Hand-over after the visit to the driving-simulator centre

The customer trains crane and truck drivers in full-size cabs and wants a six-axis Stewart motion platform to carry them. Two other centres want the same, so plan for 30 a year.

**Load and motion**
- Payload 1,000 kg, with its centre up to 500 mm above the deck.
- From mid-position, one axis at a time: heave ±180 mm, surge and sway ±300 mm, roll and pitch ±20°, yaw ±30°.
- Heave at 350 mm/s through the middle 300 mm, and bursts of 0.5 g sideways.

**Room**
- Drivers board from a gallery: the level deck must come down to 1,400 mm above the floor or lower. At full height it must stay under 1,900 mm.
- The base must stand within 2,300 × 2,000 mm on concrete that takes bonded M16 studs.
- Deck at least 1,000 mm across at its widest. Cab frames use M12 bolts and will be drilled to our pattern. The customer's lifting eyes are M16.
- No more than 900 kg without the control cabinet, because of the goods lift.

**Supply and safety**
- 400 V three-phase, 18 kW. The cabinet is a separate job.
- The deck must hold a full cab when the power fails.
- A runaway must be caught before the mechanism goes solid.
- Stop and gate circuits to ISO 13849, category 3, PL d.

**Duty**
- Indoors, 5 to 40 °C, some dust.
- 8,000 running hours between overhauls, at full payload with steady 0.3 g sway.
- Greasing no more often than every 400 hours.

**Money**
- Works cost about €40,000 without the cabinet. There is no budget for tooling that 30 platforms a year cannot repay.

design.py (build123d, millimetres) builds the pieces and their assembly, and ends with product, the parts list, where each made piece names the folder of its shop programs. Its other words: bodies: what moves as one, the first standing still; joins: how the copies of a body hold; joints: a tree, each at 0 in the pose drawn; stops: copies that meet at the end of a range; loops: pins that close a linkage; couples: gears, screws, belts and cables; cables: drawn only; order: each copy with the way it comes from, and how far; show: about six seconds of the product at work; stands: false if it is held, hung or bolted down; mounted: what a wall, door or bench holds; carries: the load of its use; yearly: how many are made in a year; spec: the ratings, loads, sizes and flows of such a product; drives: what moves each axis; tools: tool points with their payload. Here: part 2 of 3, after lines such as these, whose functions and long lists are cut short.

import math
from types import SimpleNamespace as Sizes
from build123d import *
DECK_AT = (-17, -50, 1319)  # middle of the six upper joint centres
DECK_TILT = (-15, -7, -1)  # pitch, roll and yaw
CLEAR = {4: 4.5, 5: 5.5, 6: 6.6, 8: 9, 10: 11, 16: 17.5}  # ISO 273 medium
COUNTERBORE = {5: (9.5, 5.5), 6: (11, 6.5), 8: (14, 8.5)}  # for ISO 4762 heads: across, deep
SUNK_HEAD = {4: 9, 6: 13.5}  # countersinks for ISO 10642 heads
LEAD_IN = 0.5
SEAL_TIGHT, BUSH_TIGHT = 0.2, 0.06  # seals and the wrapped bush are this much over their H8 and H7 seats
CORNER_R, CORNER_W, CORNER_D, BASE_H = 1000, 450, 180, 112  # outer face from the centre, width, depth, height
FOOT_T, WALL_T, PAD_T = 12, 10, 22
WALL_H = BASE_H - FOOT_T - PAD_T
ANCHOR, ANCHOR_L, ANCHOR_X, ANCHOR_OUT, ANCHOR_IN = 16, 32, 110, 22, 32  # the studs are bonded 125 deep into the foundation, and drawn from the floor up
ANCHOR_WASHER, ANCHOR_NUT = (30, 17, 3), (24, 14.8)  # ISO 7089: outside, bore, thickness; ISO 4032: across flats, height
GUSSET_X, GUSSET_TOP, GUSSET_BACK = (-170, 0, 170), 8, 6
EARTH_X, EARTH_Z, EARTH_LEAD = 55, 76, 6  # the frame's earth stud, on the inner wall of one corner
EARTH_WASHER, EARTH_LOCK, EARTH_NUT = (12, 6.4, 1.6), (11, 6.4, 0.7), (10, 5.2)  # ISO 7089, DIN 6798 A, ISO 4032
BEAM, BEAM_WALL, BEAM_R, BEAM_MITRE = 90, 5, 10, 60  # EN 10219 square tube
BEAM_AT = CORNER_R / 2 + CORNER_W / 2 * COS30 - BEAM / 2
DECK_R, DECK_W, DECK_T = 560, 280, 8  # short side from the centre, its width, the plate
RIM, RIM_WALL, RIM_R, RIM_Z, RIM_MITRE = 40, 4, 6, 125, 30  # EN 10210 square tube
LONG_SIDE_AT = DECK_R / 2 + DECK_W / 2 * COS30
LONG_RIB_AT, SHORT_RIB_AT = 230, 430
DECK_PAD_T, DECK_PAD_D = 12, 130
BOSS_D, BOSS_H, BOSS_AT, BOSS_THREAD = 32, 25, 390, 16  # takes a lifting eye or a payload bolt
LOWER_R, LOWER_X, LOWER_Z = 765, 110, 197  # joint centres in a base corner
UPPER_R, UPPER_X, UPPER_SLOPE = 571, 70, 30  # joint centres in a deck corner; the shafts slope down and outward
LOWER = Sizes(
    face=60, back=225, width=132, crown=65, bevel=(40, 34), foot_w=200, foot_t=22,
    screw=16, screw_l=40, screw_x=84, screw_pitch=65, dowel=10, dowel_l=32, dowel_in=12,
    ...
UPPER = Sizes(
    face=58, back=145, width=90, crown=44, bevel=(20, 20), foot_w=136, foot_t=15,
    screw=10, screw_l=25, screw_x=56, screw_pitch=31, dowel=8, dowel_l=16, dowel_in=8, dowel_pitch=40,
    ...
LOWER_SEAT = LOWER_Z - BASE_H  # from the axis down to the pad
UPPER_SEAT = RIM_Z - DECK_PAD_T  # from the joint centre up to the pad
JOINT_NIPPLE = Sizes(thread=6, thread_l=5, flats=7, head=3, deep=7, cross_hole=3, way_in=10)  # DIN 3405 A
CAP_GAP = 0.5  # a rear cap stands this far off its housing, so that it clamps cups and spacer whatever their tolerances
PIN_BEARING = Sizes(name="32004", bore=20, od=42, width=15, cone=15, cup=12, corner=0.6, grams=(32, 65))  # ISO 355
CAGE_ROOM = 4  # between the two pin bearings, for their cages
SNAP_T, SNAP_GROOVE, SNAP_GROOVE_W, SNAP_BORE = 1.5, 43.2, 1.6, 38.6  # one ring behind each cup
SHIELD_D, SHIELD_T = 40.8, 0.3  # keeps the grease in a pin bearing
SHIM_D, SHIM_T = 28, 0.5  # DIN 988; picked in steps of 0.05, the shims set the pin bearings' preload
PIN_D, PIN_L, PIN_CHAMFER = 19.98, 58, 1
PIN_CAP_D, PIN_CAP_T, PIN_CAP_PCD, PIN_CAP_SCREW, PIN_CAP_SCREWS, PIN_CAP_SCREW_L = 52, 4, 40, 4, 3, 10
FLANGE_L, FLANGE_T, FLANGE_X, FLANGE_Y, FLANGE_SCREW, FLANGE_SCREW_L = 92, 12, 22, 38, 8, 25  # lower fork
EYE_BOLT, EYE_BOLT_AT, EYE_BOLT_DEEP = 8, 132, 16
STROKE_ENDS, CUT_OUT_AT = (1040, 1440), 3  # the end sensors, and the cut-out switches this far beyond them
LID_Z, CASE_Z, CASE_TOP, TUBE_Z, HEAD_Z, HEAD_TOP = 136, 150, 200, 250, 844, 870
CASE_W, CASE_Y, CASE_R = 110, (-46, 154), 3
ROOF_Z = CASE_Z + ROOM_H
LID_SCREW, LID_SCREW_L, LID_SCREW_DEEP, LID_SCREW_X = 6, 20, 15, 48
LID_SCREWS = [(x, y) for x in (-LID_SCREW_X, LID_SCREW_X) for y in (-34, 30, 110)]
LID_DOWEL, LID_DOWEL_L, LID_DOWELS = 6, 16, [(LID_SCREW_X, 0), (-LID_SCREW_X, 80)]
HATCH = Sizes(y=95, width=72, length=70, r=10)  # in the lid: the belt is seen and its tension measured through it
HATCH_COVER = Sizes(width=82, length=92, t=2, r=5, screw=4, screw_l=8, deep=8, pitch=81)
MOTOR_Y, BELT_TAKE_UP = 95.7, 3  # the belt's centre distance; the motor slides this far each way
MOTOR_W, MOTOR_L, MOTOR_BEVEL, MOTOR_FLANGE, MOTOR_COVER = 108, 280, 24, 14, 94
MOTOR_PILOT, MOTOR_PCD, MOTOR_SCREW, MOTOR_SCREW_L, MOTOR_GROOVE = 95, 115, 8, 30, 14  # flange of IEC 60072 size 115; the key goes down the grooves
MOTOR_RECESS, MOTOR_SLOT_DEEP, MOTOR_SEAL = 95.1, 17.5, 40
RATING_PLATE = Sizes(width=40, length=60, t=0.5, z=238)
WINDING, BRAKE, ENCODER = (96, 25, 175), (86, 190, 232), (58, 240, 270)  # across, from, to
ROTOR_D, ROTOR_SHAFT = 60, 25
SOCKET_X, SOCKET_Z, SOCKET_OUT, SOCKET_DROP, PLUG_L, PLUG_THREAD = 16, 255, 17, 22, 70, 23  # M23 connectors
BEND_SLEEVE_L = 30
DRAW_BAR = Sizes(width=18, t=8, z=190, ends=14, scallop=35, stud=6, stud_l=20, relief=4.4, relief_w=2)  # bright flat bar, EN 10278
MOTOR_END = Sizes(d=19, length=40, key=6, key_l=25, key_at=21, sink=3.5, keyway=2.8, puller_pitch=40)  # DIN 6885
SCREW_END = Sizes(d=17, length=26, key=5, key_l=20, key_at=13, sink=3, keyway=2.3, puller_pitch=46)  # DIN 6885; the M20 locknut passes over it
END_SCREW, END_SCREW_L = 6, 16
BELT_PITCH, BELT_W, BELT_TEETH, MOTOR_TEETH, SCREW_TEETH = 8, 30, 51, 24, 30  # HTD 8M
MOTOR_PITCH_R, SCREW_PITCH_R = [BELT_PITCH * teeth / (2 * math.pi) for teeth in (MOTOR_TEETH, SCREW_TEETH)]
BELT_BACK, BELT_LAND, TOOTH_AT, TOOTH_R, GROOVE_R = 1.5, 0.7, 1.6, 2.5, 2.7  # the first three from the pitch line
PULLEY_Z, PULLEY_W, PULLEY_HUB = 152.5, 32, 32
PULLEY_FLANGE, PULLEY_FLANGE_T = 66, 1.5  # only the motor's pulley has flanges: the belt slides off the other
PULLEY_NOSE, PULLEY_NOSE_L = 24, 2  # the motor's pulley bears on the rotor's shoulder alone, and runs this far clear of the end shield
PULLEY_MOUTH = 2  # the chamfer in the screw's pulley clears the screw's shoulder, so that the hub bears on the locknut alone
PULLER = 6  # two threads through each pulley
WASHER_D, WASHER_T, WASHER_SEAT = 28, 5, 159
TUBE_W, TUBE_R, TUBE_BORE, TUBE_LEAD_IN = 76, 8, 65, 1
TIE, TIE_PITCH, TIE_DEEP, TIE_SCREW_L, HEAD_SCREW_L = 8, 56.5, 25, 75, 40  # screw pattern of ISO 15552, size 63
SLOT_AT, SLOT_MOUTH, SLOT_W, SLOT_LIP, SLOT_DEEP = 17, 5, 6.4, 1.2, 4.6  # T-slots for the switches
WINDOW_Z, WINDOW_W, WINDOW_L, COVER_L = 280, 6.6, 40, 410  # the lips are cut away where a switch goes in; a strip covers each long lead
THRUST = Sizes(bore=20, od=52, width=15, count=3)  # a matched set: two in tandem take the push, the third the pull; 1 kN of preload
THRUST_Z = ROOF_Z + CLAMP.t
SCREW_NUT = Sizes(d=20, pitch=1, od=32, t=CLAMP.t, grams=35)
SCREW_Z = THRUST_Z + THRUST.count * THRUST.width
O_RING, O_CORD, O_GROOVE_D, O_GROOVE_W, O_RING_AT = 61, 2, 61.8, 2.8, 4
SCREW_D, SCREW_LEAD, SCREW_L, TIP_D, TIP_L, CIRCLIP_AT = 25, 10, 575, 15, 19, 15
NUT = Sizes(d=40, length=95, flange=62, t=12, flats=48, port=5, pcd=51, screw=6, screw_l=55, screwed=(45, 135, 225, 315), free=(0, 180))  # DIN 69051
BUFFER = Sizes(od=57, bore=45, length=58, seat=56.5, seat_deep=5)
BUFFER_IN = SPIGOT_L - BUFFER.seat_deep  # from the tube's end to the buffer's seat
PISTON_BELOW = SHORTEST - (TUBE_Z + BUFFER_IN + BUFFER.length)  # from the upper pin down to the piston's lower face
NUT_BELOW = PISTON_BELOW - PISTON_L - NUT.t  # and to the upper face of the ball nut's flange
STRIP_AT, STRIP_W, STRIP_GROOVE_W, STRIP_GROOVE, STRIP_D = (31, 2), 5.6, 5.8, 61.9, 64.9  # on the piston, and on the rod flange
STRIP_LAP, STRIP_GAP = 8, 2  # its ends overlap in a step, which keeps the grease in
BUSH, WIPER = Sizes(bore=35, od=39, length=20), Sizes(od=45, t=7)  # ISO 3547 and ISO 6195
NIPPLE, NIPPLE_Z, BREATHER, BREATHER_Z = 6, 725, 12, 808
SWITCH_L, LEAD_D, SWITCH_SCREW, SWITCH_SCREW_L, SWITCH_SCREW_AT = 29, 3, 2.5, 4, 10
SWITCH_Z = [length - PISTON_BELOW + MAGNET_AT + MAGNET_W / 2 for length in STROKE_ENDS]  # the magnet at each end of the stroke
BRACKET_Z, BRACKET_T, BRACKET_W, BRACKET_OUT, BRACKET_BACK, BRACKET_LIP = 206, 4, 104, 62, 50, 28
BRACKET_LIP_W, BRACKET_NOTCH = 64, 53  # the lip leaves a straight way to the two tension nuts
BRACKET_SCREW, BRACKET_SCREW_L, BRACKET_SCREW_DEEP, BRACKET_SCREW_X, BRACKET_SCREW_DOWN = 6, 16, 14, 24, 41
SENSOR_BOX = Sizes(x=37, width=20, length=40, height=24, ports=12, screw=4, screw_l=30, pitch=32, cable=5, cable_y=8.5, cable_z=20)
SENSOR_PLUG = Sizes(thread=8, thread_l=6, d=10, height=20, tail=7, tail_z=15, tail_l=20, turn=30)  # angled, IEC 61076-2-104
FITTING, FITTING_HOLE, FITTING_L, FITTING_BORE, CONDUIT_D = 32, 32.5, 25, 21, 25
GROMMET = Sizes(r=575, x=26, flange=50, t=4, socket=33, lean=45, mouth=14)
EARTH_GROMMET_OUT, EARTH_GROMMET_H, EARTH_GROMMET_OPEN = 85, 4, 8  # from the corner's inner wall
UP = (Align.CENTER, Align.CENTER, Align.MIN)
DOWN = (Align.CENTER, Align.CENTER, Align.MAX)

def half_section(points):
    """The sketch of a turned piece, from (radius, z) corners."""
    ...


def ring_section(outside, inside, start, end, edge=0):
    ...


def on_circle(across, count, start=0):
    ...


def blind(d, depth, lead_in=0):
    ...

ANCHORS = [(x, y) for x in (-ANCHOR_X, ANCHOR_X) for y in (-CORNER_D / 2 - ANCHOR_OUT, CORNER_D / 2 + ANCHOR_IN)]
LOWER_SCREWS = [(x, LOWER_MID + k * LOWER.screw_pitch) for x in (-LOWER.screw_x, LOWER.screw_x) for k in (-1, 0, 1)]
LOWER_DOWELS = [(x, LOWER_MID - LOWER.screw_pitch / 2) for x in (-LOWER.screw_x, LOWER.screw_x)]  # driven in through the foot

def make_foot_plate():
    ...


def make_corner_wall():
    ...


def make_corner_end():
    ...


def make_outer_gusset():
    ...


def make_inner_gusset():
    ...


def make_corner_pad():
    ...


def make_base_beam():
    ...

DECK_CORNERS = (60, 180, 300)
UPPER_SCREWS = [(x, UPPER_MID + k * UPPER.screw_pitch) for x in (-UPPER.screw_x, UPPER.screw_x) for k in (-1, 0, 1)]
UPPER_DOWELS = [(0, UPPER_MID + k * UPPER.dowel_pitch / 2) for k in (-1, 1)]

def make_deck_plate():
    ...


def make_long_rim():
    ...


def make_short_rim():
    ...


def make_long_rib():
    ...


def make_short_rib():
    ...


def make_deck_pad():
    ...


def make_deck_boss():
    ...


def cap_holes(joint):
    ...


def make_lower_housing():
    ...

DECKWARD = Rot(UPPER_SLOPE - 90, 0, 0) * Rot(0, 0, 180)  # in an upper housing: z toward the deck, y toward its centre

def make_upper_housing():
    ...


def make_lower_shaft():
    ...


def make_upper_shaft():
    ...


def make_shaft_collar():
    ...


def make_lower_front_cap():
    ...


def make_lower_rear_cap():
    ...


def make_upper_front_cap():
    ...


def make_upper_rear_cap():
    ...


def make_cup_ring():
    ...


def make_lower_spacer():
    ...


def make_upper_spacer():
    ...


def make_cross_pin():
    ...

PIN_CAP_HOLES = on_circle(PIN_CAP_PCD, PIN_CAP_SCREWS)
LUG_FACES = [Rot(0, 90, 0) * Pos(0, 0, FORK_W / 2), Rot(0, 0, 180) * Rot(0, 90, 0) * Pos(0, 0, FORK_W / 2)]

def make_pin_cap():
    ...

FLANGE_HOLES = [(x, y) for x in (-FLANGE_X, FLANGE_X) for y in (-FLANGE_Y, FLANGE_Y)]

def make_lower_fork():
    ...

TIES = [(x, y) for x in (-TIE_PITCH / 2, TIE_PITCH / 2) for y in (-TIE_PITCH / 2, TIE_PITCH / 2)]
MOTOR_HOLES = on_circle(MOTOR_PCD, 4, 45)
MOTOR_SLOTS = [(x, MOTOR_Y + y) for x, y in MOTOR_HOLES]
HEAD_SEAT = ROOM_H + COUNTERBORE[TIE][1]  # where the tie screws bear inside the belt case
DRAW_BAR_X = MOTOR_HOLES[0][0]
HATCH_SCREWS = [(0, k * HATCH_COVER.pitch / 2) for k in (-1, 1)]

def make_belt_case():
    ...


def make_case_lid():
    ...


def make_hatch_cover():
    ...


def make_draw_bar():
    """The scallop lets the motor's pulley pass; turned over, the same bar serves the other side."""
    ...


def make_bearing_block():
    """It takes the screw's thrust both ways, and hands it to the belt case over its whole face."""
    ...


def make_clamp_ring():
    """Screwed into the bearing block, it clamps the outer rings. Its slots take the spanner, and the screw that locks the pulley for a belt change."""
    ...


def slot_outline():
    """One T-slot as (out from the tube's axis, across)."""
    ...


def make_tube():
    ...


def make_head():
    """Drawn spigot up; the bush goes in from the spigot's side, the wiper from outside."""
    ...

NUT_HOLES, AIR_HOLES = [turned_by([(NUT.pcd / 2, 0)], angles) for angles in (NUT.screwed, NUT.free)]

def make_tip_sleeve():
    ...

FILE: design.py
def make_pulley_washer():
    with BuildPart() as washer:
        Cylinder(WASHER_D / 2, WASHER_T, align=DOWN)
        chamfer(washer.edges().group_by(Axis.Z)[-1], LEAD_IN)
        CounterSinkHole(CLEAR[END_SCREW] / 2, SUNK_HEAD[END_SCREW] / 2, WASHER_T, 90)
    return washer.part


def make_lower_buffer():
    """The upper buffer is the same piece."""
    with BuildPart() as ring:
        Cylinder(BUFFER.od / 2, BUFFER.length, align=UP)
        Hole(BUFFER.bore / 2)
    return ring.part


BOX_SCREWS, BOX_PORTS = [[(0, k * pitch / 2) for k in (-1, 1)] for pitch in (SENSOR_BOX.pitch, SENSOR_BOX.ports)]
BRACKET_THREADS = [(x, BRACKET_OUT / 2 + y) for x in (SENSOR_BOX.x, -SENSOR_BOX.x) for _, y in BOX_SCREWS]


def make_cable_bracket():
    """A channel; its origin is where its top face meets the plane of the belt case's end."""
    t = BRACKET_T
    with BuildPart() as bracket:
        with BuildSketch(Plane.YZ) as side:
            Polygon((0, -BRACKET_BACK), (t, -BRACKET_BACK), (t, -t), (BRACKET_OUT - t, -t), (BRACKET_OUT - t, -BRACKET_LIP), (BRACKET_OUT, -BRACKET_LIP), (BRACKET_OUT, 0), (0, 0), align=None)
            fillet(side.vertices().group_by(Axis.Y)[-2], t)
            fillet(side.vertices().group_by(Axis.Y)[-1], 2 * t)
        extrude(amount=BRACKET_W / 2, both=True)
        with Locations(*[(side * (BRACKET_LIP_W + BRACKET_W) / 2, BRACKET_NOTCH) for side in (-1, 1)]):
            Box(BRACKET_W, BRACKET_OUT, BRACKET_LIP, align=(Align.CENTER, Align.MIN, Align.MAX), mode=Mode.SUBTRACT)
        with Locations((0, BRACKET_OUT / 2, 0)):
            blind(FITTING_HOLE, t)
        with Locations(*BRACKET_THREADS):
            blind(SENSOR_BOX.screw, t)
        with Locations(*[Pos(x, t, DRAW_BAR.z - BRACKET_Z) * Rot(-90, 0, 0) for x in (-DRAW_BAR_X, DRAW_BAR_X)]):
            blind(CLEAR[DRAW_BAR.stud], t)
        with Locations(*[Pos(x, t, -BRACKET_SCREW_DOWN) * Rot(-90, 0, 0) for x in (-BRACKET_SCREW_X, BRACKET_SCREW_X)]):
            blind(CLEAR[BRACKET_SCREW], t)
    return bracket.part


# ================================================================ bought parts, to their catalogue sizes
def socket_screw(size, length):
    """ISO 4762."""
    head, key = {4: (7, 3), 5: (8.5, 4), 6: (10, 5), 8: (13, 6), 10: (16, 8), 16: (24, 14)}[size]
    with BuildPart() as screw:
        revolve(half_section([(0, -length), (size / 2, -length, 0.6), (size / 2, 0), (head / 2, 0), (head / 2, size, size / 10), (0, size)]), Axis.Z)
        with BuildSketch(Plane.XY.offset(size)):
            RegularPolygon(key / 2, 6, major_radius=False)
        extrude(amount=-0.55 * size, mode=Mode.SUBTRACT)
    return screw.part


def sunk_screw(size, length):
    """ISO 10642."""
    head, key = 2.24 * size, {4: 2.5, 6: 4}[size]
    with BuildPart() as screw:
        revolve(half_section([(0, -length), (size / 2, -length, size / 10), (size / 2, (size - head) / 2), (head / 2, 0), (0, 0)]), Axis.Z)
        with BuildSketch():
            RegularPolygon(key / 2, 6, major_radius=False)
        extrude(amount=-0.44 * size, mode=Mode.SUBTRACT)
    return screw.part


def set_screw(size, length):
    """ISO 4026."""
    with BuildPart() as screw:
        revolve(half_section([(0, -length), (size / 2, -length, size / 10), (size / 2, 0), (0, 0)]), Axis.Z)
        with BuildSketch():
            RegularPolygon(size / 4, 6, major_radius=False)
        extrude(amount=-size / 2, mode=Mode.SUBTRACT)
    return screw.part


def make_anchor_stud():
    with BuildPart() as stud:
        Cylinder(ANCHOR / 2, ANCHOR_L, align=DOWN)
        chamfer(stud.edges().group_by(Axis.Z)[0], 0.6)
    return stud.part


def hex_nut(size, flats, height):
    """ISO 4032."""
    face, corner, bevel = flats / 2 - 0.1, flats / 2 + size / 8, size / 10
    with BuildPart() as nut:
        with BuildSketch():
            RegularPolygon(flats / 2, 6, major_radius=False)
        extrude(amount=height)
        revolve(half_section([(size / 2, 0), (face, 0), (corner, bevel), (corner, height - bevel), (face, height), (size / 2, height)]), Axis.Z, mode=Mode.INTERSECT)
    return nut.part


def make_tension_nut():
    """ISO 7040."""
    body = hex_nut(DRAW_BAR.stud, 10, 5.2)
    with BuildPart() as nut:
        add(body)
        revolve(half_section([(DRAW_BAR.stud / 2, 5.2), (4.7, 5.2), (4.7, 7, 0.7), (DRAW_BAR.stud / 2, 7)]), Axis.Z)
    return nut.part


WELD_STUD_M = 6  # thread, major diameter
WELD_STUD_PITCH = 1  # thread pitch
WELD_STUD_L = 16  # length from the sheet, flange included
WELD_STUD_FLANGE = 7.5  # flange diameter
WELD_STUD_H = 1  # flange thickness, 0.7 to 1.4


def make_weld_stud_stud():
    up = (Align.CENTER, Align.CENTER, Align.MIN)
    with BuildPart() as stud:
        Cylinder(WELD_STUD_FLANGE / 2, WELD_STUD_H, align=up)
        chamfer(stud.edges().group_by(Axis.Z)[-1], 0.25 * WELD_STUD_H)
        Cylinder(WELD_STUD_M / 2 - 0.33 * WELD_STUD_PITCH, 2, align=up)  # plain neck, where the rolled thread runs out
        with Locations((0, 0, 2)):
            Cylinder(WELD_STUD_M / 2, WELD_STUD_L - 2, align=up)  # the thread, at its major diameter
        chamfer(stud.edges().group_by(Axis.Z)[-1], 0.6 * WELD_STUD_PITCH)
    return stud.part


RING_TERMINAL_BARE_HOLE = 6.4  # hole in the palm
RING_TERMINAL_BARE_B = 11  # palm width
RING_TERMINAL_BARE_T = 2.0  # palm thickness
RING_TERMINAL_BARE_L = 26  # length overall
RING_TERMINAL_BARE_TUBE = 6.8  # tube diameter
RING_TERMINAL_BARE_INNER = 4.8  # tube bore
RING_TERMINAL_BARE_BARREL = 9  # tube length for the crimp


def make_ring_terminal_bare_lug():
    end = RING_TERMINAL_BARE_L - RING_TERMINAL_BARE_B / 2
    with BuildPart() as lug:
        with BuildSketch():
            Circle(RING_TERMINAL_BARE_B / 2)
            with Locations((RING_TERMINAL_BARE_B / 4, 0)):
                Rectangle(RING_TERMINAL_BARE_B / 2 + 0.2, RING_TERMINAL_BARE_B)
            Circle(RING_TERMINAL_BARE_HOLE / 2, mode=Mode.SUBTRACT)
        extrude(amount=RING_TERMINAL_BARE_T)
        with BuildSketch(Plane.YZ.offset(RING_TERMINAL_BARE_B / 2)):  # the flat palm opens into the tube
            with Locations((0, RING_TERMINAL_BARE_T / 2)):
                RectangleRounded(RING_TERMINAL_BARE_B, RING_TERMINAL_BARE_T, 0.2 * RING_TERMINAL_BARE_T)
        with BuildSketch(Plane.YZ.offset(end - RING_TERMINAL_BARE_BARREL)):
            with Locations((0, RING_TERMINAL_BARE_TUBE / 2)):
                RectangleRounded(RING_TERMINAL_BARE_TUBE, RING_TERMINAL_BARE_TUBE, RING_TERMINAL_BARE_TUBE / 2 - 0.02)  # as good as round
        loft()
        with BuildSketch(Plane.YZ.offset(end - RING_TERMINAL_BARE_BARREL)):
            with Locations((0, RING_TERMINAL_BARE_TUBE / 2)):
                Circle(RING_TERMINAL_BARE_TUBE / 2)
        extrude(amount=RING_TERMINAL_BARE_BARREL)
        with BuildSketch(Plane.YZ.offset(end)):
            with Locations((0, RING_TERMINAL_BARE_TUBE / 2)):
                Circle(RING_TERMINAL_BARE_INNER / 2)
        extrude(amount=-RING_TERMINAL_BARE_BARREL, mode=Mode.SUBTRACT)
        with Locations((end - RING_TERMINAL_BARE_BARREL + 1.3, 0, RING_TERMINAL_BARE_TUBE)):
            Cylinder(0.8, RING_TERMINAL_BARE_TUBE, mode=Mode.SUBTRACT)  # to see that the wire is home
    return lug.part


def make_earth_lock_washer():
    """As pressed flat."""
    with BuildPart() as washer:
        add(plain_ring(*EARTH_LOCK))
        with PolarLocations(EARTH_LOCK[0] / 2, 12):
            Box(2, 0.4, EARTH_LOCK[2], align=UP, mode=Mode.SUBTRACT)
    return washer.part


def dowel(d, length):
    with BuildPart() as pin:
        Cylinder(d / 2, length, align=UP)
        chamfer(pin.edges().filter_by(GeomType.CIRCLE), d / 10)
    return pin.part


def raceway(b, z):
    """Radius of a taper roller bearing's outer raceway."""
    return b.od / 2 - 0.09 * (b.od - b.bore) - (b.cup - z) * math.tan(math.radians(14)) + 0.6


def taper_cup(b):
    """The outer ring; its thick end lies on z = 0."""
    with BuildPart() as cup:
        revolve(half_section([(raceway(b, 0), 0), (b.od / 2, 0, 0.8), (b.od / 2, b.cup), (raceway(b, b.cup), b.cup)]), Axis.Z)
    return cup.part


def taper_cone(b):
    """The inner ring with its set of rollers; its back lies on z = width."""
    front, low, high, rib = b.width - b.cone, b.width - b.cone + 2, b.cup - 0.5, b.bore / 2 + 0.22 * (b.od - b.bore)
    with BuildPart() as cone:
        revolve(half_section([(b.bore / 2, front), (b.bore / 2 + 0.13 * (b.od - b.bore), front), (b.bore / 2 + 0.13 * (b.od - b.bore), low), (raceway(b, low) - 0.04, low),
                              (raceway(b, high) - 0.04, high), (rib, high + 1), (rib, b.width), (b.bore / 2, b.width, b.corner)]), Axis.Z)
    return cone.part


def make_pin_shield():
    """Clamped on the back of the cone; its rim runs on the cup's face."""
    back, out = PIN_BEARING.width, SHIELD_D / 2
    with BuildPart() as shield:
        revolve(half_section([(PIN_BEARING.bore / 2 + 0.05, back), (out - SHIELD_T, back), (out - SHIELD_T, PIN_BEARING.cup + 0.04), (out, PIN_BEARING.cup + 0.04),
                              (out, back + SHIELD_T), (PIN_BEARING.bore / 2 + 0.05, back + SHIELD_T)]), Axis.Z)
    return shield.part


def thrust_ring(outer):
    """One ring of a sealed 60 degree ball screw support bearing; the inner one carries the balls."""
    middle, ball, half = (THRUST.bore + THRUST.od) / 4, 4, THRUST.width / 2
    with BuildPart() as ring:
        if outer:
            revolve(ring_section(THRUST.od, 2 * middle + ball, 0, THRUST.width, 0.4), Axis.Z)
        else:
            revolve(ring_section(2 * middle - ball, THRUST.bore, 0, THRUST.width, 0.4), Axis.Z)
        with Locations((0, 0, half)):
            Torus(middle, ball + 0.04 * outer, mode=Mode.SUBTRACT if outer else Mode.ADD)
    return ring.part


def locknut(nut):
    with BuildPart() as ring:
        revolve(half_section([(nut.d / 2, 0), (nut.od / 2, 0, 1), (nut.od / 2, nut.t, 1), (nut.d / 2, nut.t)]), Axis.Z)
        with PolarLocations(nut.od / 2, 4):
            Box(4, 5, nut.t, align=UP, mode=Mode.SUBTRACT)
    return ring.part


def lip_seal(shaft, seal):
    """The air side lies on z = 0."""
    r, out, t = shaft / 2, (seal.od + SEAL_TIGHT) / 2, seal.t
    with BuildPart() as ring:
        revolve(half_section([(r + 1, 0), (out, 0), (out, t, 0.4), (out - 1.6, t), (out - 1.6, 2), (r + 2, 2), (r + 2, t - 0.5), (r + 1.2, t - 0.5), (r, t - 2), (r + 1, 2), (r, 0.6)]), Axis.Z)
    return ring.part


def grease_seal(shaft, seal):
    """The air side lies on z = 0. The one lip points that way: it keeps dirt out and lets spent grease pass."""
    r, out, t = shaft / 2, (seal.od + SEAL_TIGHT) / 2, seal.t
    with BuildPart() as ring:
        revolve(half_section([(out - 1.6, 0), (out, 0), (out, t, 0.4), (r + 1, t), (r + 1, t - 2), (r, 2), (r + 1.2, 0.5), (r + 2, 0.5), (r + 2, t - 2), (out - 1.6, t - 2)]), Axis.Z)
    return ring.part


def plain_ring(outside, inside, height, gap=0):
    with BuildPart() as ring:
        Cylinder(outside / 2, height, align=UP)
        Hole(inside / 2)
        if gap:
            with Locations((0, -outside / 2, 0)):
                Box(gap, outside, height, align=UP, mode=Mode.SUBTRACT)
    return ring.part


def make_guide_strip():
    ring = plain_ring(STRIP_D, STRIP_GROOVE, STRIP_W)
    with BuildPart() as strip:
        add(ring)
        with Locations((0, -STRIP_D / 2, STRIP_W / 2)):
            Box(STRIP_LAP + STRIP_GAP, STRIP_W, 0.1, mode=Mode.SUBTRACT)
            with Locations(*[(side * STRIP_LAP / 2, 0, side * STRIP_W / 2) for side in (-1, 1)]):
                Box(STRIP_GAP, STRIP_W, STRIP_W, mode=Mode.SUBTRACT)
    return strip.part


def make_bush():
    with BuildPart() as bush:
        revolve(ring_section(BUSH.od + BUSH_TIGHT, BUSH.bore, 0, BUSH.length, 0.4), Axis.Z)
    return bush.part


def make_o_ring():
    with BuildPart() as ring:
        Torus((O_GROOVE_D + O_CORD) / 2, O_CORD / 2)
    return ring.part


def make_circlip():
    """DIN 471 15 x 1."""
    with BuildPart() as clip:
        with BuildSketch():
            with Locations((0, 0.4)):
                Circle(9)
            with Locations((0, -8.5)):
                Rectangle(10, 4)
            Circle(14.3 / 2, mode=Mode.SUBTRACT)
            Rectangle(3.3, 12, align=(Align.CENTER, Align.MAX), mode=Mode.SUBTRACT)
            with Locations((-3.3, -9), (3.3, -9)):
                Circle(0.85, mode=Mode.SUBTRACT)
        extrude(amount=1)
    return clip.part


def key_seat(end):
    return Pos(end.d / 2 - end.sink, 0, -end.key_at) * Rot(0, 90, 0)


def drive_end(end):
    """The keyed end that takes a pulley, under z = 0, with a DIN 332 centre thread."""
    with BuildPart() as shaft:
        Cylinder(end.d / 2, end.length, align=DOWN)
        chamfer(shaft.edges().group_by(Axis.Z)[0], LEAD_IN)
        with BuildSketch(Plane(key_seat(end))):
            SlotOverall(end.key_l, end.key)
        extrude(amount=end.key, mode=Mode.SUBTRACT)
        with Locations(Pos(0, 0, -end.length) * Rot(180, 0, 0)):
            blind(END_SCREW, END_SCREW_L)
    return shaft.part


def parallel_key(end):
    with BuildPart() as key:
        with BuildSketch():
            SlotOverall(end.key_l, end.key)
        extrude(amount=end.key)
    return key.part


def make_ball_screw():
    """z = 0 is the locknut's outer face; the ball thread is drawn at its major diameter."""
    end, start = drive_end(SCREW_END), SCREW_Z - ROOF_Z
    top = start + SCREW_L
    with BuildPart() as screw:
        revolve(half_section([(0, 0), (THRUST.bore / 2, 0, 0.8), (THRUST.bore / 2, start), (SCREW_D / 2, start), (SCREW_D / 2, top, 1), (TIP_D / 2, top), (TIP_D / 2, top + TIP_L, LEAD_IN), (0, top + TIP_L)]), Axis.Z)
        revolve(ring_section(SCREW_D, 14.3, top + CIRCLIP_AT, top + CIRCLIP_AT + 1.1), Axis.Z, mode=Mode.SUBTRACT)
        add(end)
    return screw.part


def make_ball_nut():
    """Under z = 0, flange up; the grease port leads from one flat to the ball track."""
    with BuildPart() as nut:
        Cylinder(NUT.flange / 2, NUT.t, align=DOWN)
        Box(NUT.flange, NUT.flats, NUT.t, align=DOWN, mode=Mode.INTERSECT)
        Cylinder((NUT.d - 0.02) / 2, NUT.length, align=DOWN)
        chamfer(nut.edges().group_by(Axis.Z)[0], 0.8)
        Hole(SCREW_D / 2 + 0.05)
        with Locations(*NUT_HOLES, *AIR_HOLES):
            Hole(CLEAR[NUT.screw] / 2)
        with Locations(Pos(0, NUT.flats / 2, -NUT.t / 2) * Rot(-90, 0, 0)):
            blind(NUT.port, NUT.flats / 2)
    return nut.part


def puller_holes(end):
    return on_circle(end.puller_pitch, 2, 90)


def toothed_pulley(teeth, pitch_r, end, seat, flange=0, nose=0, mouth=LEAD_IN):
    """z = 0 is the end of the hub, which seats on the motor's shoulder or the locknut."""
    low = PULLEY_Z - seat
    with BuildPart() as pulley:
        with BuildSketch(Plane.XY.offset(low)):
            Circle(pitch_r - BELT_LAND)
            with PolarLocations(pitch_r - TOOTH_AT, teeth):
                Circle(GROOVE_R, mode=Mode.SUBTRACT)
        extrude(amount=PULLEY_W)
        if flange:
            with Locations((0, 0, low - PULLEY_FLANGE_T), (0, 0, low + PULLEY_W)):
                Cylinder(flange / 2, PULLEY_FLANGE_T, align=UP)
        Cylinder(PULLEY_HUB / 2, -low, align=DOWN)
        if nose:
            revolve(ring_section(PULLEY_HUB + 1, nose, -PULLEY_NOSE_L, 0), Axis.Z, mode=Mode.SUBTRACT)
        blind(end.d, -low, mouth)
        Box(end.d / 2 + end.keyway, end.key, -low, align=(Align.MIN, Align.CENTER, Align.MAX), mode=Mode.SUBTRACT)
        with Locations((0, 0, WASHER_SEAT - seat)):
            blind(WASHER_D + 2, PULLEY_W)
        with Locations(*puller_holes(end)):
            Hole(PULLER / 2)
    return pulley.part


def make_pulley():
    return toothed_pulley(MOTOR_TEETH, MOTOR_PITCH_R, MOTOR_END, CASE_TOP, PULLEY_FLANGE, PULLEY_NOSE)


def make_screw_pulley():
    return toothed_pulley(SCREW_TEETH, SCREW_PITCH_R, SCREW_END, ROOF_Z, mouth=PULLEY_MOUTH)


BELT_WRAP = math.acos((SCREW_PITCH_R - MOTOR_PITCH_R) / MOTOR_Y)  # half of the arc on the motor's pulley
BELT_ARC, BELT_SPAN = MOTOR_PITCH_R * BELT_WRAP, MOTOR_Y * math.sin(BELT_WRAP)


def on_belt(along, out):
    """The point that lies out from the pitch line, so far along it either way from behind the motor's pulley."""
    beyond = abs(along) - BELT_ARC
    share = min(max(beyond / BELT_SPAN, 0), 1)
    angle = math.copysign(BELT_WRAP + min(beyond, 0) / MOTOR_PITCH_R + max(beyond - BELT_SPAN, 0) / SCREW_PITCH_R, along)
    radius = MOTOR_PITCH_R + share * (SCREW_PITCH_R - MOTOR_PITCH_R) + out
    return radius * math.sin(angle), MOTOR_Y * (1 - share) + radius * math.cos(angle)


def make_belt():
    with BuildPart() as belt:
        with BuildSketch():
            for out, mode in ((BELT_BACK, Mode.ADD), (-BELT_LAND, Mode.SUBTRACT)):
                a, b, c, d = (on_belt(along, out) for along in (-BELT_ARC - BELT_SPAN, -BELT_ARC, BELT_ARC, BELT_ARC + BELT_SPAN))
                with BuildLine():
                    Line(d, c)
                    ThreePointArc(c, on_belt(0, out), b)
                    Line(b, a)
                    ThreePointArc(a, (0, -SCREW_PITCH_R - out), d)
                make_face(mode=mode)
            with Locations(*[on_belt(BELT_PITCH * (k - BELT_TEETH // 2), -TOOTH_AT) for k in range(BELT_TEETH)]):
                Circle(TOOTH_R)
        extrude(amount=BELT_W / 2, both=True)
    return belt.part


def make_motor_case():
    """z = 0 is the flange's face."""
    with BuildPart() as case:
        with BuildSketch() as body:
            Rectangle(MOTOR_W, MOTOR_W)
            chamfer(body.vertices(), MOTOR_BEVEL)
            with Locations(*MOTOR_HOLES):
                Circle(MOTOR_GROOVE / 2, mode=Mode.SUBTRACT)
        extrude(amount=MOTOR_L)
        with BuildSketch():
            RectangleRounded(MOTOR_W, MOTOR_W, 8)
        extrude(amount=MOTOR_FLANGE)
        with BuildSketch(Plane.XY.offset(BRAKE[1] - 5), Plane.XY.offset(ENCODER[1] - 5)):  # seams of the brake's and the encoder's housing
            Rectangle(MOTOR_W + 2, MOTOR_W + 2)
            with BuildSketch(mode=Mode.SUBTRACT) as core_outline:
                Rectangle(MOTOR_W - 1.6, MOTOR_W - 1.6)
                chamfer(core_outline.vertices(), MOTOR_BEVEL)
        extrude(amount=1, mode=Mode.SUBTRACT)
        with BuildSketch(Plane.YZ.offset(-MOTOR_W / 2 - RATING_PLATE.t)):
            with Locations((0, RATING_PLATE.z)):
                RectangleRounded(RATING_PLATE.width, RATING_PLATE.length, 2)
        extrude(amount=RATING_PLATE.t + 1)
        revolve(half_section([(0, MOTOR_L), (MOTOR_COVER / 2, MOTOR_L), (MOTOR_COVER / 2, MOTOR_L + 2, 1), (0, MOTOR_L + 2)]), Axis.Z)
        revolve(half_section([(MOTOR_SEAL / 2, 0), (MOTOR_SEAL / 2, -3), (MOTOR_PILOT / 2, -3, LEAD_IN), (MOTOR_PILOT / 2, 0)]), Axis.Z)
        for across, start, end in (WINDING, BRAKE, ENCODER, (ROTOR_SHAFT + 0.1, 0, ENCODER[1])):
            with Locations((0, 0, end)):
                blind(across, end - start)
        with Locations(*[(x, y, MOTOR_FLANGE) for x, y in MOTOR_HOLES]):
            blind(CLEAR[MOTOR_SCREW], MOTOR_FLANGE)
    return case.part


def make_motor_stator():
    with BuildPart() as stator:
        revolve(ring_section(WINDING[0], ROTOR_D + 1.5, *WINDING[1:], 2), Axis.Z)
    return stator.part


def make_motor_rotor():
    end = drive_end(MOTOR_END)
    with BuildPart() as rotor:
        Cylinder(ROTOR_SHAFT / 2, ENCODER[1] + 12, align=UP)
        with Locations((0, 0, WINDING[1] + 0.1)):
            Cylinder(ROTOR_D / 2, WINDING[2] - WINDING[1] - 0.2, align=UP)
        add(end)
    return rotor.part


def make_motor_brake():
    with BuildPart() as brake:
        revolve(ring_section(BRAKE[0], ROTOR_SHAFT + 1, *BRAKE[1:], 1), Axis.Z)
        revolve(ring_section(BRAKE[0], BRAKE[0] - 16, BRAKE[1] + 6, BRAKE[1] + 12), Axis.Z, mode=Mode.SUBTRACT)
    return brake.part


def make_motor_encoder():
    with BuildPart() as encoder:
        with Locations((0, 0, ENCODER[2])):
            Cylinder(ENCODER[0] / 2, ENCODER[2] - ENCODER[1], align=DOWN)
        with Locations((0, 0, ENCODER[1] + 14)):
            blind(ROTOR_SHAFT + 1, 14)
    return encoder.part


def make_motor_socket():
    """An angled M23 socket; its origin is on the motor's side, and its thread points down."""
    with BuildPart() as socket:
        Box(26, 4, 26, align=(Align.CENTER, Align.MIN, Align.CENTER))
        Cylinder(10, SOCKET_OUT, rotation=(-90, 0, 0), align=UP)
        with Locations((0, SOCKET_OUT, 13)):
            Cylinder(12, 13 + SOCKET_DROP, align=DOWN)
        fillet(socket.edges().filter_by(GeomType.CIRCLE).group_by(Axis.Z)[-1], 2.5)
        with Locations((0, SOCKET_OUT, -SOCKET_DROP)):
            Cylinder(PLUG_THREAD / 2, 10, align=DOWN)
    return socket.part


def motor_plug(cable):
    """A straight, keyed M23 plug under z = 0."""
    with BuildPart() as plug:
        revolve(half_section([(PLUG_THREAD / 2, 0), (13.5, 0, 1), (13.5, -20, 1), (11, -20), (11, -52), (9.5, -55), (9.5, -PLUG_L, 1.5),
                              (cable / 2 + 0.2, -PLUG_L), (cable / 2 + 0.2, -30), (0, -30), (0, -10.5), (PLUG_THREAD / 2, -10.5)]), Axis.Z)
    return plug.part


def bend_sleeve(cable):
    """It comes with the plug, and stands under it."""
    with BuildPart() as sleeve:
        Cone(cable / 2 + 1, cable / 2 + 2, BEND_SLEEVE_L, align=DOWN)
        Hole(cable / 2 + 0.2)
    return sleeve.part


def make_switch():
    """A magnetic switch in the shape of the T-slot, on the tube's axis. Its set screw bears on the slot's floor and jacks it against the lips."""
    with BuildPart() as switch:
        with BuildSketch():
            Polygon(*slot_outline(), align=None)
        extrude(amount=SWITCH_L / 2, both=True)
        with Locations(Pos(TUBE_W / 2, 0, SWITCH_SCREW_AT) * Rot(0, 90, 0)):
            blind(SWITCH_SCREW, SLOT_DEEP)
    return switch.part

def make_sensor_box():
    """Two M8 sockets on top; its own cable leaves toward -x."""
    with BuildPart() as body:
        with BuildSketch():
            RectangleRounded(SENSOR_BOX.width, SENSOR_BOX.length, 3)
        extrude(amount=SENSOR_BOX.height)
        with Locations(*BOX_SCREWS):
            Hole(CLEAR[SENSOR_BOX.screw] / 2)
        with Locations(*[(x, y, SENSOR_BOX.height) for x, y in BOX_PORTS]):
            blind(SENSOR_PLUG.thread, SENSOR_PLUG.thread_l + 2)
    return body.part


def make_sensor_plug():
    """Moulded onto a switch's lead, which leaves toward +x."""
    with BuildPart() as plug:
        revolve(half_section([(0, -SENSOR_PLUG.thread_l), (SENSOR_PLUG.thread / 2, -SENSOR_PLUG.thread_l, LEAD_IN), (SENSOR_PLUG.thread / 2, 0),
                              (SENSOR_PLUG.d / 2, 0), (SENSOR_PLUG.d / 2, SENSOR_PLUG.height, 1), (0, SENSOR_PLUG.height)]), Axis.Z)
        with Locations(Pos(SENSOR_PLUG.tail_l, 0, SENSOR_PLUG.tail_z) * Rot(0, 90, 0)):
            Cylinder(SENSOR_PLUG.tail / 2, SENSOR_PLUG.tail_l, align=DOWN)
    return plug.part


def make_slot_cover():
    """On the tube's axis; two barbed legs spring in behind the slot's lips."""
    face, lip, mouth = TUBE_W / 2, TUBE_W / 2 - SLOT_LIP, SLOT_MOUTH / 2
    half = [(face, mouth), (lip, mouth), (lip, mouth + 0.3), (lip - 1.5, mouth - 0.2), (lip - 1.5, mouth - 0.6), (face - 0.6, mouth - 0.6)]
    with BuildPart() as cover:
        with BuildSketch():
            Polygon(*half, *[(x, -y) for x, y in reversed(half)], align=None)
        extrude(amount=COVER_L)
    return cover.part


def make_eye_bolt():
    """DIN 580 M8."""
    with BuildPart() as bolt:
        revolve(half_section([(0, -13), (EYE_BOLT / 2, -13, 0.75), (EYE_BOLT / 2, 0), (10, 0), (10, 2.7), (2.3, 6), (0, 6)]), Axis.Z)
        with Locations((0, 0, 18)):
            Torus(14, 4, rotation=(90, 0, 0))
    return bolt.part


def make_grease_nipple():
    """DIN 71412 A."""
    with BuildPart() as nipple:
        revolve(half_section([(1, -5), (NIPPLE / 2, -5, 0.6), (NIPPLE / 2, 3), (2.45, 4.4), (2.45, 5.8), (3.25, 6.8), (3.25, 7.9), (1.6, 10.5), (0, 10.5), (0, 8), (1, 8)]), Axis.Z)
        with BuildSketch():
            RegularPolygon(3.5, 6, major_radius=False)
            Circle(1, mode=Mode.SUBTRACT)
        extrude(amount=3)
    return nipple.part


def make_joint_nipple():
    """A funnel in a low hexagon, for a pointed nozzle."""
    r, end, head = JOINT_NIPPLE.thread / 2, -JOINT_NIPPLE.thread_l, JOINT_NIPPLE.head
    with BuildPart() as nipple:
        revolve(half_section([(1, end), (r, end, 0.6), (r, 0), (1, 0)]), Axis.Z)
        with BuildSketch():
            RegularPolygon(JOINT_NIPPLE.flats / 2, 6, major_radius=False)
        extrude(amount=head)
        with Locations((0, 0, head)):
            Cone(1, 2.5, head / 2, align=DOWN, mode=Mode.SUBTRACT)
    return nipple.part


def make_breather():
    with BuildPart() as breather:
        revolve(half_section([(3.5, -5), (BREATHER / 2, -5, 0.6), (BREATHER / 2, 6), (11, 6), (11, 18, 3), (0, 18), (0, 13), (3.5, 13)]), Axis.Z)
        with BuildSketch():
            RegularPolygon(8.5, 6, major_radius=False)
            Circle(3.5, mode=Mode.SUBTRACT)
        extrude(amount=5)
    return breather.part


def make_conduit_fitting():
    """Its shoulder bears on z = 0, the thread points up, the conduit leaves downward."""
    with BuildPart() as fitting:
        revolve(half_section([(FITTING_BORE / 2, 11, 1), (FITTING / 2, 11, 0.8), (FITTING / 2, 0), (17.5, 0), (17.5, -FITTING_L, 1.5), (CONDUIT_D / 2 + 0.3, -FITTING_L),
                              (CONDUIT_D / 2 + 0.3, -12), (FITTING_BORE / 2, -12)]), Axis.Z)
        with BuildSketch():
            RegularPolygon(18, 6, major_radius=False)
            Circle(FITTING / 2, mode=Mode.SUBTRACT)
        extrude(amount=-7)
    return fitting.part


def make_fitting_nut():
    with BuildPart() as nut:
        with BuildSketch():
            RegularPolygon(18, 6, major_radius=False)
            Circle(FITTING / 2, mode=Mode.SUBTRACT)
        extrude(amount=4)
    return nut.part


GROMMET_MOUTH = Rot(GROMMET.lean, 0, 0) * Pos(0, 0, GROMMET.mouth)


def make_floor_grommet():
    """Its socket leans toward -y."""
    with BuildPart() as grommet:
        Cylinder(GROMMET.flange / 2, GROMMET.t, align=UP)
        fillet(grommet.edges().group_by(Axis.Z)[-1], 1)
        with Locations(GROMMET_MOUTH):
            Cylinder(GROMMET.socket / 2, GROMMET.socket, align=DOWN)
            Hole(CONDUIT_D / 2 + 0.3)
        split(bisect_by=Plane.XY)
    return grommet.part


def bell_mouth(bore, height):
    with BuildPart() as grommet:
        Cylinder(bore / 2 + height + 1, height, align=UP)
        Hole(bore / 2)
        fillet(grommet.edges().group_by(Axis.Z)[-1].sort_by(SortBy.RADIUS)[0], height - 0.5)
        fillet(grommet.edges().group_by(Axis.Z)[-1].sort_by(SortBy.RADIUS)[-1], 1)
    return grommet.part


# ================================================================ where everything stands
FLIP = Rot(180, 0, 0)
CORNERS = [Rot(0, 0, 120 * k) for k in range(3)]
BOXES = [corner * Pos(0, CORNER_D / 2 - CORNER_R) for corner in CORNERS]


def deck_place(at, tilt):
    return Pos(*at) * Rot(tilt[0], 0, 0) * Rot(0, tilt[1], 0) * Rot(0, 0, tilt[2])


def legs_under(deck):
    """The frames of each leg: its two housings, their shafts, the cylinder and the rod."""
    legs = []
    for corner in CORNERS:
        for side in (-1, 1):
            low = corner * Pos(side * LOWER_X, -LOWER_R, LOWER_Z) * Rot(90, 0, 0)
            seat = deck * corner * Rot(0, 0, 60 * side) * Pos(-side * UPPER_X, -UPPER_R)
            high = seat * DECKWARD.inverse()
            way = (high.position - low.position).normalized()
            low_axis, high_axis = Plane(low).z_dir, Plane(high).z_dir
            low_pin, high_pin = way.cross(low_axis).normalized(), way.cross(high_axis).normalized()
            legs.append(Sizes(
                n=len(legs) + 1, side=side, corner=corner, low=low, high=high, seat=seat, way=way, length=(high.position - low.position).length,
                low_axis=low_axis, high_axis=high_axis, low_pin=low_pin, high_pin=high_pin,
                low_shaft=Plane(low.position, low_pin, low_axis).location, high_shaft=Plane(high.position, high_pin, high_axis).location,
                tube=Plane(low.position, low_pin, way).location, rod=Plane(high.position, high_pin, way).location))
    return legs


DECK = deck_place(DECK_AT, DECK_TILT)
DECK_SIDES = [DECK * corner for corner in CORNERS]
DECK_ENDS = [DECK * Rot(0, 0, angle) for angle in DECK_CORNERS]
LEGS = legs_under(DECK)
MOTOR = Pos(0, MOTOR_Y, CASE_TOP)
SPINDLE = Pos(0, 0, ROOF_Z)
SOCKETS = [MOTOR * Pos(x, MOTOR_W / 2, SOCKET_Z) for x in (-SOCKET_X, SOCKET_X)]
PLUGS = [socket * Pos(0, SOCKET_OUT, -SOCKET_DROP) for socket in SOCKETS]
POWER_CABLE, ENCODER_CABLE = 11, 8
BRACKET = Pos(0, CASE_Y[1], BRACKET_Z)
GLAND = BRACKET * Pos(0, BRACKET_OUT / 2)
SENSOR_BOXES = [GLAND * Rot(0, 0, turn) * Pos(SENSOR_BOX.x, 0) for turn in (0, 180)]
SENSOR_PLUGS = [GLAND * Pos(x, y, SENSOR_BOX.height) * Rot(0, 0, turn) for x, turn in ((SENSOR_BOX.x, -SENSOR_PLUG.turn), (-SENSOR_BOX.x, 180 + SENSOR_PLUG.turn)) for _, y in BOX_PORTS]
DRAW_BARS = [Pos(0, MOTOR_Y, DRAW_BAR.z) * Rot(-90, 0, 0) * Rot(0, 0, turn) * Pos(DRAW_BAR_X, 0) for turn in (180, 0)]
THRUST_SEATS = [Pos(0, 0, THRUST_Z + k * THRUST.width) for k in range(THRUST.count)]
HATCH_SEAT = Pos(0, HATCH.y, LID_Z - HATCH_COVER.t)
END_SENSORS = [Pos(0, SLOT_AT, SWITCH_Z[0]), Pos(0, -SLOT_AT, SWITCH_Z[1])]
CUT_OUTS = [Rot(0, 0, 180) * Pos(0, -SLOT_AT, SWITCH_Z[0] - CUT_OUT_AT), Rot(0, 0, 180) * Pos(0, SLOT_AT, SWITCH_Z[1] + CUT_OUT_AT)]
COVERS = [Rot(0, 0, turn) * Pos(0, y, WINDOW_Z + WINDOW_L / 2 + 5) for turn, y in ((0, -SLOT_AT), (180, SLOT_AT))]
EARTH = BOXES[0] * Pos(EARTH_X, CORNER_D / 2, EARTH_Z) * Rot(-90, 0, 0) * Rot(0, 0, 90)  # z out of the wall, x down
EARTH_LUG = WELD_STUD_H + EARTH_WASHER[2]
EARTH_GROMMET = BOXES[0] * Pos(EARTH_X, CORNER_D / 2 + EARTH_GROMMET_OUT)
SWITCH_SCREW_SEAT = Pos(TUBE_W / 2 - SLOT_DEEP + SWITCH_SCREW_L, 0, SWITCH_SCREW_AT) * Rot(0, 90, 0)
PISTON, ROD_FLANGE = Pos(0, 0, -PISTON_BELOW), Pos(0, 0, -NUT_BELOW)
PIN_SIDES = [Rot(0, turn, 0) * Pos(0, 0, CAGE_ROOM / 2) for turn in (90, -90)]


def at(points, z=0, turn=Location()):
    return [Pos(x, y, z) * turn for x, y in points]


def placed(piece, frames, *spots):
    """A copy at each spot of each frame."""
    return [frame * spot * piece for frame in frames for spot in spots or [Location()]]


def bearing_seats(joint):
    return Pos(0, 0, joint.shoulder + joint.bearing.width) * FLIP, Pos(0, 0, joint.nut_at - joint.bearing.width)


def cap_screw_seats(joint):
    rest = joint.cap_t - COUNTERBORE[joint.cap_screw][1]
    return *at(cap_holes(joint), joint.face - rest, FLIP), *at(cap_holes(joint), joint.back + CAP_GAP + rest)


if __name__ == "__main__":
    lows, highs, seats, tubes, rods, low_shafts, high_shafts = ([getattr(leg, frame) for leg in LEGS] for frame in ("low", "high", "seat", "tube", "rod", "low_shaft", "high_shaft"))
    eyes = [frame for leg in LEGS for frame in (leg.low_shaft, leg.high_shaft)]
    forks = [frame for leg in LEGS for frame in (leg.tube, leg.rod * FLIP)]
    pins = [frame * Rot(0, 90 * leg.side, 0) for leg in LEGS for frame in (leg.tube, leg.rod)]  # their nipples face away from the neighbouring joint
    cap_ends = [frame * Pos(0, 0, joint.back + CAP_GAP + joint.cap_t + joint.boss_h) for leg in LEGS for frame, joint in ((leg.low, LOWER), (leg.high, UPPER))]
    middle, rim_z, upright = FOOT_T + WALL_H / 2, RIM_Z + RIM / 2, Rot(90, 0, 0)
    assembly = Compound(children=[
        *placed(make_foot_plate(), BOXES),  # Foot plate
        *placed(make_corner_wall(), BOXES, *at([(0, WALL_T - CORNER_D / 2), (0, CORNER_D / 2)], middle, upright)),  # Corner wall
        *placed(make_corner_end(), BOXES, *at([(-CORNER_W / 2, 0), (CORNER_W / 2 - WALL_T, 0)], middle, Rot(0, 0, 90) * upright)),  # Corner end
        *placed(make_outer_gusset(), BOXES, *at([(x + WALL_T / 2, -CORNER_D / 2) for x in GUSSET_X], FOOT_T, Rot(0, 0, -90) * upright)),  # Outer gusset
        *placed(make_inner_gusset(), BOXES, *at([(x - WALL_T / 2, CORNER_D / 2) for x in GUSSET_X], FOOT_T, Rot(0, 0, 90) * upright)),  # Inner gusset
        *placed(make_corner_pad(), BOXES, Pos(0, 0, BASE_H - PAD_T)),  # Corner pad
        *placed(make_base_beam(), CORNERS, Rot(0, 0, 60) * Pos(0, -BEAM_AT, FOOT_T + BEAM / 2)),  # Base beam
        *placed(make_anchor_stud(), BOXES, *at(ANCHORS, ANCHOR_L)),  # Anchor stud
        *placed(plain_ring(*ANCHOR_WASHER), BOXES, *at(ANCHORS, FOOT_T)),  # Anchor washer
        *placed(hex_nut(ANCHOR, *ANCHOR_NUT), BOXES, *at(ANCHORS, FOOT_T + ANCHOR_WASHER[2])),  # Anchor nut
        *placed(make_floor_grommet(), CORNERS, Pos(-GROMMET.x, -GROMMET.r), Pos(GROMMET.x, -GROMMET.r)),  # Floor grommet
        *placed(bell_mouth(EARTH_GROMMET_OPEN, EARTH_GROMMET_H), [EARTH_GROMMET]),  # Earth grommet
        *placed(make_weld_stud_stud(), [EARTH]),  # Earth stud
        *placed(plain_ring(*EARTH_WASHER), [EARTH], Pos(0, 0, WELD_STUD_H)),  # Earth washer
        *placed(make_ring_terminal_bare_lug(), [EARTH], Pos(0, 0, EARTH_LUG)),  # Earth lug
        *placed(make_earth_lock_washer(), [EARTH], Pos(0, 0, EARTH_LUG + RING_TERMINAL_BARE_T)),  # Earth lock washer
        *placed(hex_nut(WELD_STUD_M, *EARTH_NUT), [EARTH], Pos(0, 0, EARTH_LUG + RING_TERMINAL_BARE_T + EARTH_LOCK[2])),  # Earth nut
        *placed(make_deck_plate(), [DECK], Pos(0, 0, RIM_Z + RIM)),  # Deck plate
        *placed(make_long_rim(), DECK_SIDES, Pos(0, RIM / 2 - LONG_SIDE_AT, rim_z)),  # Long rim
        *placed(make_short_rim(), DECK_ENDS, Pos(0, RIM / 2 - DECK_R, rim_z)),  # Short rim
        *placed(make_long_rib(), DECK_ENDS, Pos(0, -LONG_RIB_AT, rim_z) * Rot(0, 0, 180)),  # Long rib
        *placed(make_short_rib(), DECK_ENDS, Pos(0, -SHORT_RIB_AT, rim_z) * Rot(0, 0, 180)),  # Short rib
        *placed(make_deck_pad(), DECK_ENDS, Pos(0, DECK_PAD_D / 2 - DECK_R, UPPER_SEAT)),  # Deck pad
        *placed(make_deck_boss(), DECK_ENDS, Pos(0, -BOSS_AT, RIM_Z + RIM - BOSS_H)),  # Deck boss
        *placed(make_lower_housing(), lows),  # Lower housing
        *placed(socket_screw(LOWER.screw, LOWER.screw_l), lows, *[Pos(x, LOWER.foot_t - LOWER_SEAT, z) * Rot(-90, 0, 0) for x, z in LOWER_SCREWS]),  # Lower housing screw
        *placed(dowel(LOWER.dowel, LOWER.dowel_l), lows, *[Pos(x, -LOWER_SEAT - LOWER.dowel_in, z) * Rot(-90, 0, 0) for x, z in LOWER_DOWELS]),  # Lower dowel
        *placed(make_eye_bolt(), lows, Pos(0, LOWER.crown, EYE_BOLT_AT) * Rot(-90, 0, 0)),  # Eye bolt
        *placed(make_lower_front_cap(), lows, Pos(0, 0, LOWER.face)),  # Lower front cap
        *placed(make_lower_rear_cap(), lows, Pos(0, 0, LOWER.back + CAP_GAP) * FLIP),  # Lower rear cap
        *placed(socket_screw(LOWER.cap_screw, LOWER.cap_screw_l), lows, *cap_screw_seats(LOWER)),  # Lower cap screw
        *placed(grease_seal(LOWER.neck, LOWER.seal), lows, Pos(0, 0, LOWER.face - LOWER.cap_t)),  # Lower seal
        *placed(taper_cup(LOWER.bearing), lows, *bearing_seats(LOWER)),  # Lower bearing cup
        *placed(taper_cone(LOWER.bearing), low_shafts, *bearing_seats(LOWER)),  # Lower bearing cone
        *placed(make_lower_spacer(), lows, Pos(0, 0, LOWER.shoulder + LOWER.bearing.width)),  # Lower spacer
        *placed(make_lower_shaft(), low_shafts),  # Lower shaft
        *placed(locknut(LOWER.nut), low_shafts, Pos(0, 0, LOWER.nut_at)),  # Lower locknut
        *placed(make_upper_housing(), highs),  # Upper housing
        *placed(socket_screw(UPPER.screw, UPPER.screw_l), seats, *at(UPPER_SCREWS, UPPER_SEAT - UPPER.foot_t, FLIP)),  # Upper housing screw
        *placed(dowel(UPPER.dowel, UPPER.dowel_l), seats, *at(UPPER_DOWELS, UPPER_SEAT + UPPER.dowel_in - UPPER.dowel_l)),  # Upper dowel
        *placed(make_upper_front_cap(), highs, Pos(0, 0, UPPER.face)),  # Upper front cap
        *placed(make_upper_rear_cap(), highs, Pos(0, 0, UPPER.back + CAP_GAP) * FLIP),  # Upper rear cap
        *placed(socket_screw(UPPER.cap_screw, UPPER.cap_screw_l), highs, *cap_screw_seats(UPPER)),  # Upper cap screw
        *placed(grease_seal(UPPER.neck, UPPER.seal), highs, Pos(0, 0, UPPER.face - UPPER.cap_t)),  # Upper seal
        *placed(taper_cup(UPPER.bearing), highs, *bearing_seats(UPPER)),  # Upper bearing cup
        *placed(taper_cone(UPPER.bearing), high_shafts, *bearing_seats(UPPER)),  # Upper bearing cone
        *placed(make_upper_spacer(), highs, Pos(0, 0, UPPER.shoulder + UPPER.bearing.width)),  # Upper spacer
        *placed(make_cup_ring(), highs, bearing_seats(UPPER)[1] * Pos(0, 0, UPPER.bearing.cup)),  # Cup ring
        *placed(make_upper_shaft(), high_shafts),  # Upper shaft
        *placed(make_shaft_collar(), high_shafts, Pos(0, 0, UPPER.shoulder - UPPER.collar)),  # Shaft collar
        *placed(locknut(UPPER.nut), high_shafts, Pos(0, 0, UPPER.nut_at)),  # Upper locknut
        *placed(plain_ring(SNAP_GROOVE, SNAP_BORE, SNAP_T, gap=12), eyes, *[side * Pos(0, 0, -SNAP_T) for side in PIN_SIDES]),  # Snap ring
        *placed(taper_cup(PIN_BEARING), eyes, *PIN_SIDES),  # Pin bearing cup
        *placed(taper_cone(PIN_BEARING), forks, *PIN_SIDES),  # Pin bearing cone
        *placed(make_pin_shield(), forks, *PIN_SIDES),  # Pin shield
        *placed(plain_ring(SHIM_D, PIN_BEARING.bore + 0.1, SHIM_T), forks, *[side * Pos(0, 0, PIN_BEARING.width + SHIELD_T) for side in PIN_SIDES]),  # Pin shim
        *placed(make_cross_pin(), pins),  # Cross pin
        *placed(make_joint_nipple(), [seat for cap, pin in zip(cap_ends, pins) for seat in (cap, pin * Pos(0, 0, PIN_L / 2))]),  # Joint nipple
        *placed(make_pin_cap(), forks, *[face * FLIP for face in LUG_FACES]),  # Pin cap
        *placed(sunk_screw(PIN_CAP_SCREW, PIN_CAP_SCREW_L), forks, *[face * spot for face in LUG_FACES for spot in at(PIN_CAP_HOLES, PIN_CAP_T)]),  # Pin cap screw
        *placed(make_lower_fork(), tubes),  # Lower fork
        *placed(socket_screw(FLANGE_SCREW, FLANGE_SCREW_L), tubes, *at(FLANGE_HOLES, LID_Z - FLANGE_T, FLIP)),  # Fork screw
        *placed(make_case_lid(), tubes, Pos(0, 0, LID_Z)),  # Case lid
        *placed(socket_screw(LID_SCREW, LID_SCREW_L), tubes, *at(LID_SCREWS, LID_Z + COUNTERBORE[LID_SCREW][1], FLIP)),  # Lid screw
        *placed(dowel(LID_DOWEL, LID_DOWEL_L), tubes, *at(LID_DOWELS, CASE_Z - LID_DOWEL_L / 2)),  # Lid dowel
        *placed(make_hatch_cover(), tubes, HATCH_SEAT),  # Hatch cover
        *placed(socket_screw(HATCH_COVER.screw, HATCH_COVER.screw_l), tubes, *[HATCH_SEAT * spot for spot in at(HATCH_SCREWS, 0, FLIP)]),  # Hatch screw
        *placed(make_belt_case(), tubes, Pos(0, 0, CASE_Z)),  # Belt case
        *placed(socket_screw(TIE, TIE_SCREW_L), tubes, *at(TIES, CASE_Z + HEAD_SEAT, FLIP)),  # Tie screw
        *placed(make_clamp_ring(), tubes, SPINDLE),  # Clamp ring
        *placed(make_bearing_block(), tubes, Pos(0, 0, TUBE_Z)),  # Bearing block
        *placed(thrust_ring(True), tubes, *THRUST_SEATS),  # Thrust bearing outer ring
        *placed(thrust_ring(False), tubes, *THRUST_SEATS),  # Thrust bearing inner ring
        *placed(make_o_ring(), tubes, Pos(0, 0, TUBE_Z + O_RING_AT), Pos(0, 0, HEAD_Z - O_RING_AT)),  # O-ring
        *placed(make_lower_buffer(), tubes, Pos(0, 0, TUBE_Z + BUFFER_IN)),  # Lower buffer
        *placed(make_tube(), tubes, Pos(0, 0, TUBE_Z)),  # Tube
        *placed(make_lower_buffer(), tubes, Pos(0, 0, HEAD_Z - BUFFER_IN) * FLIP),  # Upper buffer
        *placed(make_head(), tubes, Pos(0, 0, HEAD_Z) * FLIP),  # Head
        *placed(socket_screw(TIE, HEAD_SCREW_L), tubes, *at(TIES, HEAD_TOP - COUNTERBORE[TIE][1])),  # Head screw
        *placed(make_bush(), tubes, Pos(0, 0, HEAD_Z - BUFFER_IN)),  # Rod bush
        *placed(lip_seal(BUSH.bore, WIPER), tubes, Pos(0, 0, HEAD_TOP) * FLIP),  # Wiper
        *placed(make_grease_nipple(), tubes, Pos(TUBE_W / 2, 0, NIPPLE_Z) * Rot(0, 90, 0)),  # Grease nipple
        *placed(make_breather(), tubes, Pos(0, TUBE_W / 2, BREATHER_Z) * Rot(-90, 0, 0)),  # Breather
        *placed(make_switch(), tubes, *END_SENSORS),  # End sensor
        *placed(make_switch(), tubes, *CUT_OUTS),  # Cut-out switch
        *placed(set_screw(SWITCH_SCREW, SWITCH_SCREW_L), tubes, *[switch * SWITCH_SCREW_SEAT for switch in END_SENSORS + CUT_OUTS]),  # Switch screw
        *placed(make_slot_cover(), tubes, *COVERS),  # Slot cover
        *placed(make_ball_screw(), tubes, SPINDLE),  # Ball screw
        *placed(locknut(SCREW_NUT), tubes, SPINDLE),  # Screw locknut
        *placed(make_tip_sleeve(), tubes, Pos(0, 0, SCREW_Z + SCREW_L)),  # Tip sleeve
        *placed(make_circlip(), tubes, Pos(0, 0, SCREW_Z + SCREW_L + CIRCLIP_AT + 0.05)),  # Circlip
        *placed(parallel_key(MOTOR_END), tubes, MOTOR * key_seat(MOTOR_END)),  # Key
        *placed(parallel_key(SCREW_END), tubes, SPINDLE * key_seat(SCREW_END)),  # Screw key
        *placed(make_pulley(), tubes, MOTOR),  # Pulley
        *placed(make_screw_pulley(), tubes, SPINDLE),  # Screw pulley
        *placed(make_pulley_washer(), tubes, *at([(0, 0), (0, MOTOR_Y)], WASHER_SEAT - WASHER_T, FLIP)),  # Pulley washer
        *placed(sunk_screw(END_SCREW, END_SCREW_L), tubes, *at([(0, 0), (0, MOTOR_Y)], WASHER_SEAT - WASHER_T, FLIP)),  # Pulley screw
        *placed(make_belt(), tubes, Pos(0, 0, PULLEY_Z + PULLEY_W / 2)),  # Belt
        *placed(make_motor_case(), tubes, MOTOR),  # Motor case
        *placed(make_motor_stator(), tubes, MOTOR),  # Motor stator
        *placed(make_motor_rotor(), tubes, MOTOR),  # Motor rotor
        *placed(make_motor_brake(), tubes, MOTOR),  # Motor brake
        *placed(make_motor_encoder(), tubes, MOTOR),  # Motor encoder
        *placed(make_motor_socket(), tubes, SOCKETS[0]),  # Power socket
        *placed(make_motor_socket(), tubes, SOCKETS[1]),  # Encoder socket
        *placed(socket_screw(MOTOR_SCREW, MOTOR_SCREW_L), tubes, *at(MOTOR_SLOTS, CASE_TOP + MOTOR_FLANGE)),  # Motor screw
        *placed(make_draw_bar(), tubes, *DRAW_BARS),  # Draw bar
        *placed(make_tension_nut(), tubes, *[bar * Pos(0, 0, CASE_Y[1] + BRACKET_T - MOTOR_Y) for bar in DRAW_BARS]),  # Tension nut
        *placed(motor_plug(POWER_CABLE), tubes, PLUGS[0]),  # Power plug
        *placed(motor_plug(ENCODER_CABLE), tubes, PLUGS[1]),  # Encoder plug
        *placed(bend_sleeve(POWER_CABLE), tubes, PLUGS[0] * Pos(0, 0, -PLUG_L)),  # Power sleeve
        *placed(bend_sleeve(ENCODER_CABLE), tubes, PLUGS[1] * Pos(0, 0, -PLUG_L)),  # Encoder sleeve
        *placed(make_cable_bracket(), tubes, BRACKET),  # Cable bracket
        *placed(socket_screw(BRACKET_SCREW, BRACKET_SCREW_L), tubes, *[BRACKET * Pos(x, BRACKET_T, -BRACKET_SCREW_DOWN) * Rot(-90, 0, 0) for x in (-BRACKET_SCREW_X, BRACKET_SCREW_X)]),  # Bracket screw
        *placed(make_conduit_fitting(), tubes, GLAND * Pos(0, 0, -BRACKET_T)),  # Conduit fitting
        *placed(make_fitting_nut(), tubes, GLAND),  # Fitting nut
        *placed(make_sensor_box(), tubes, *SENSOR_BOXES),  # Sensor box
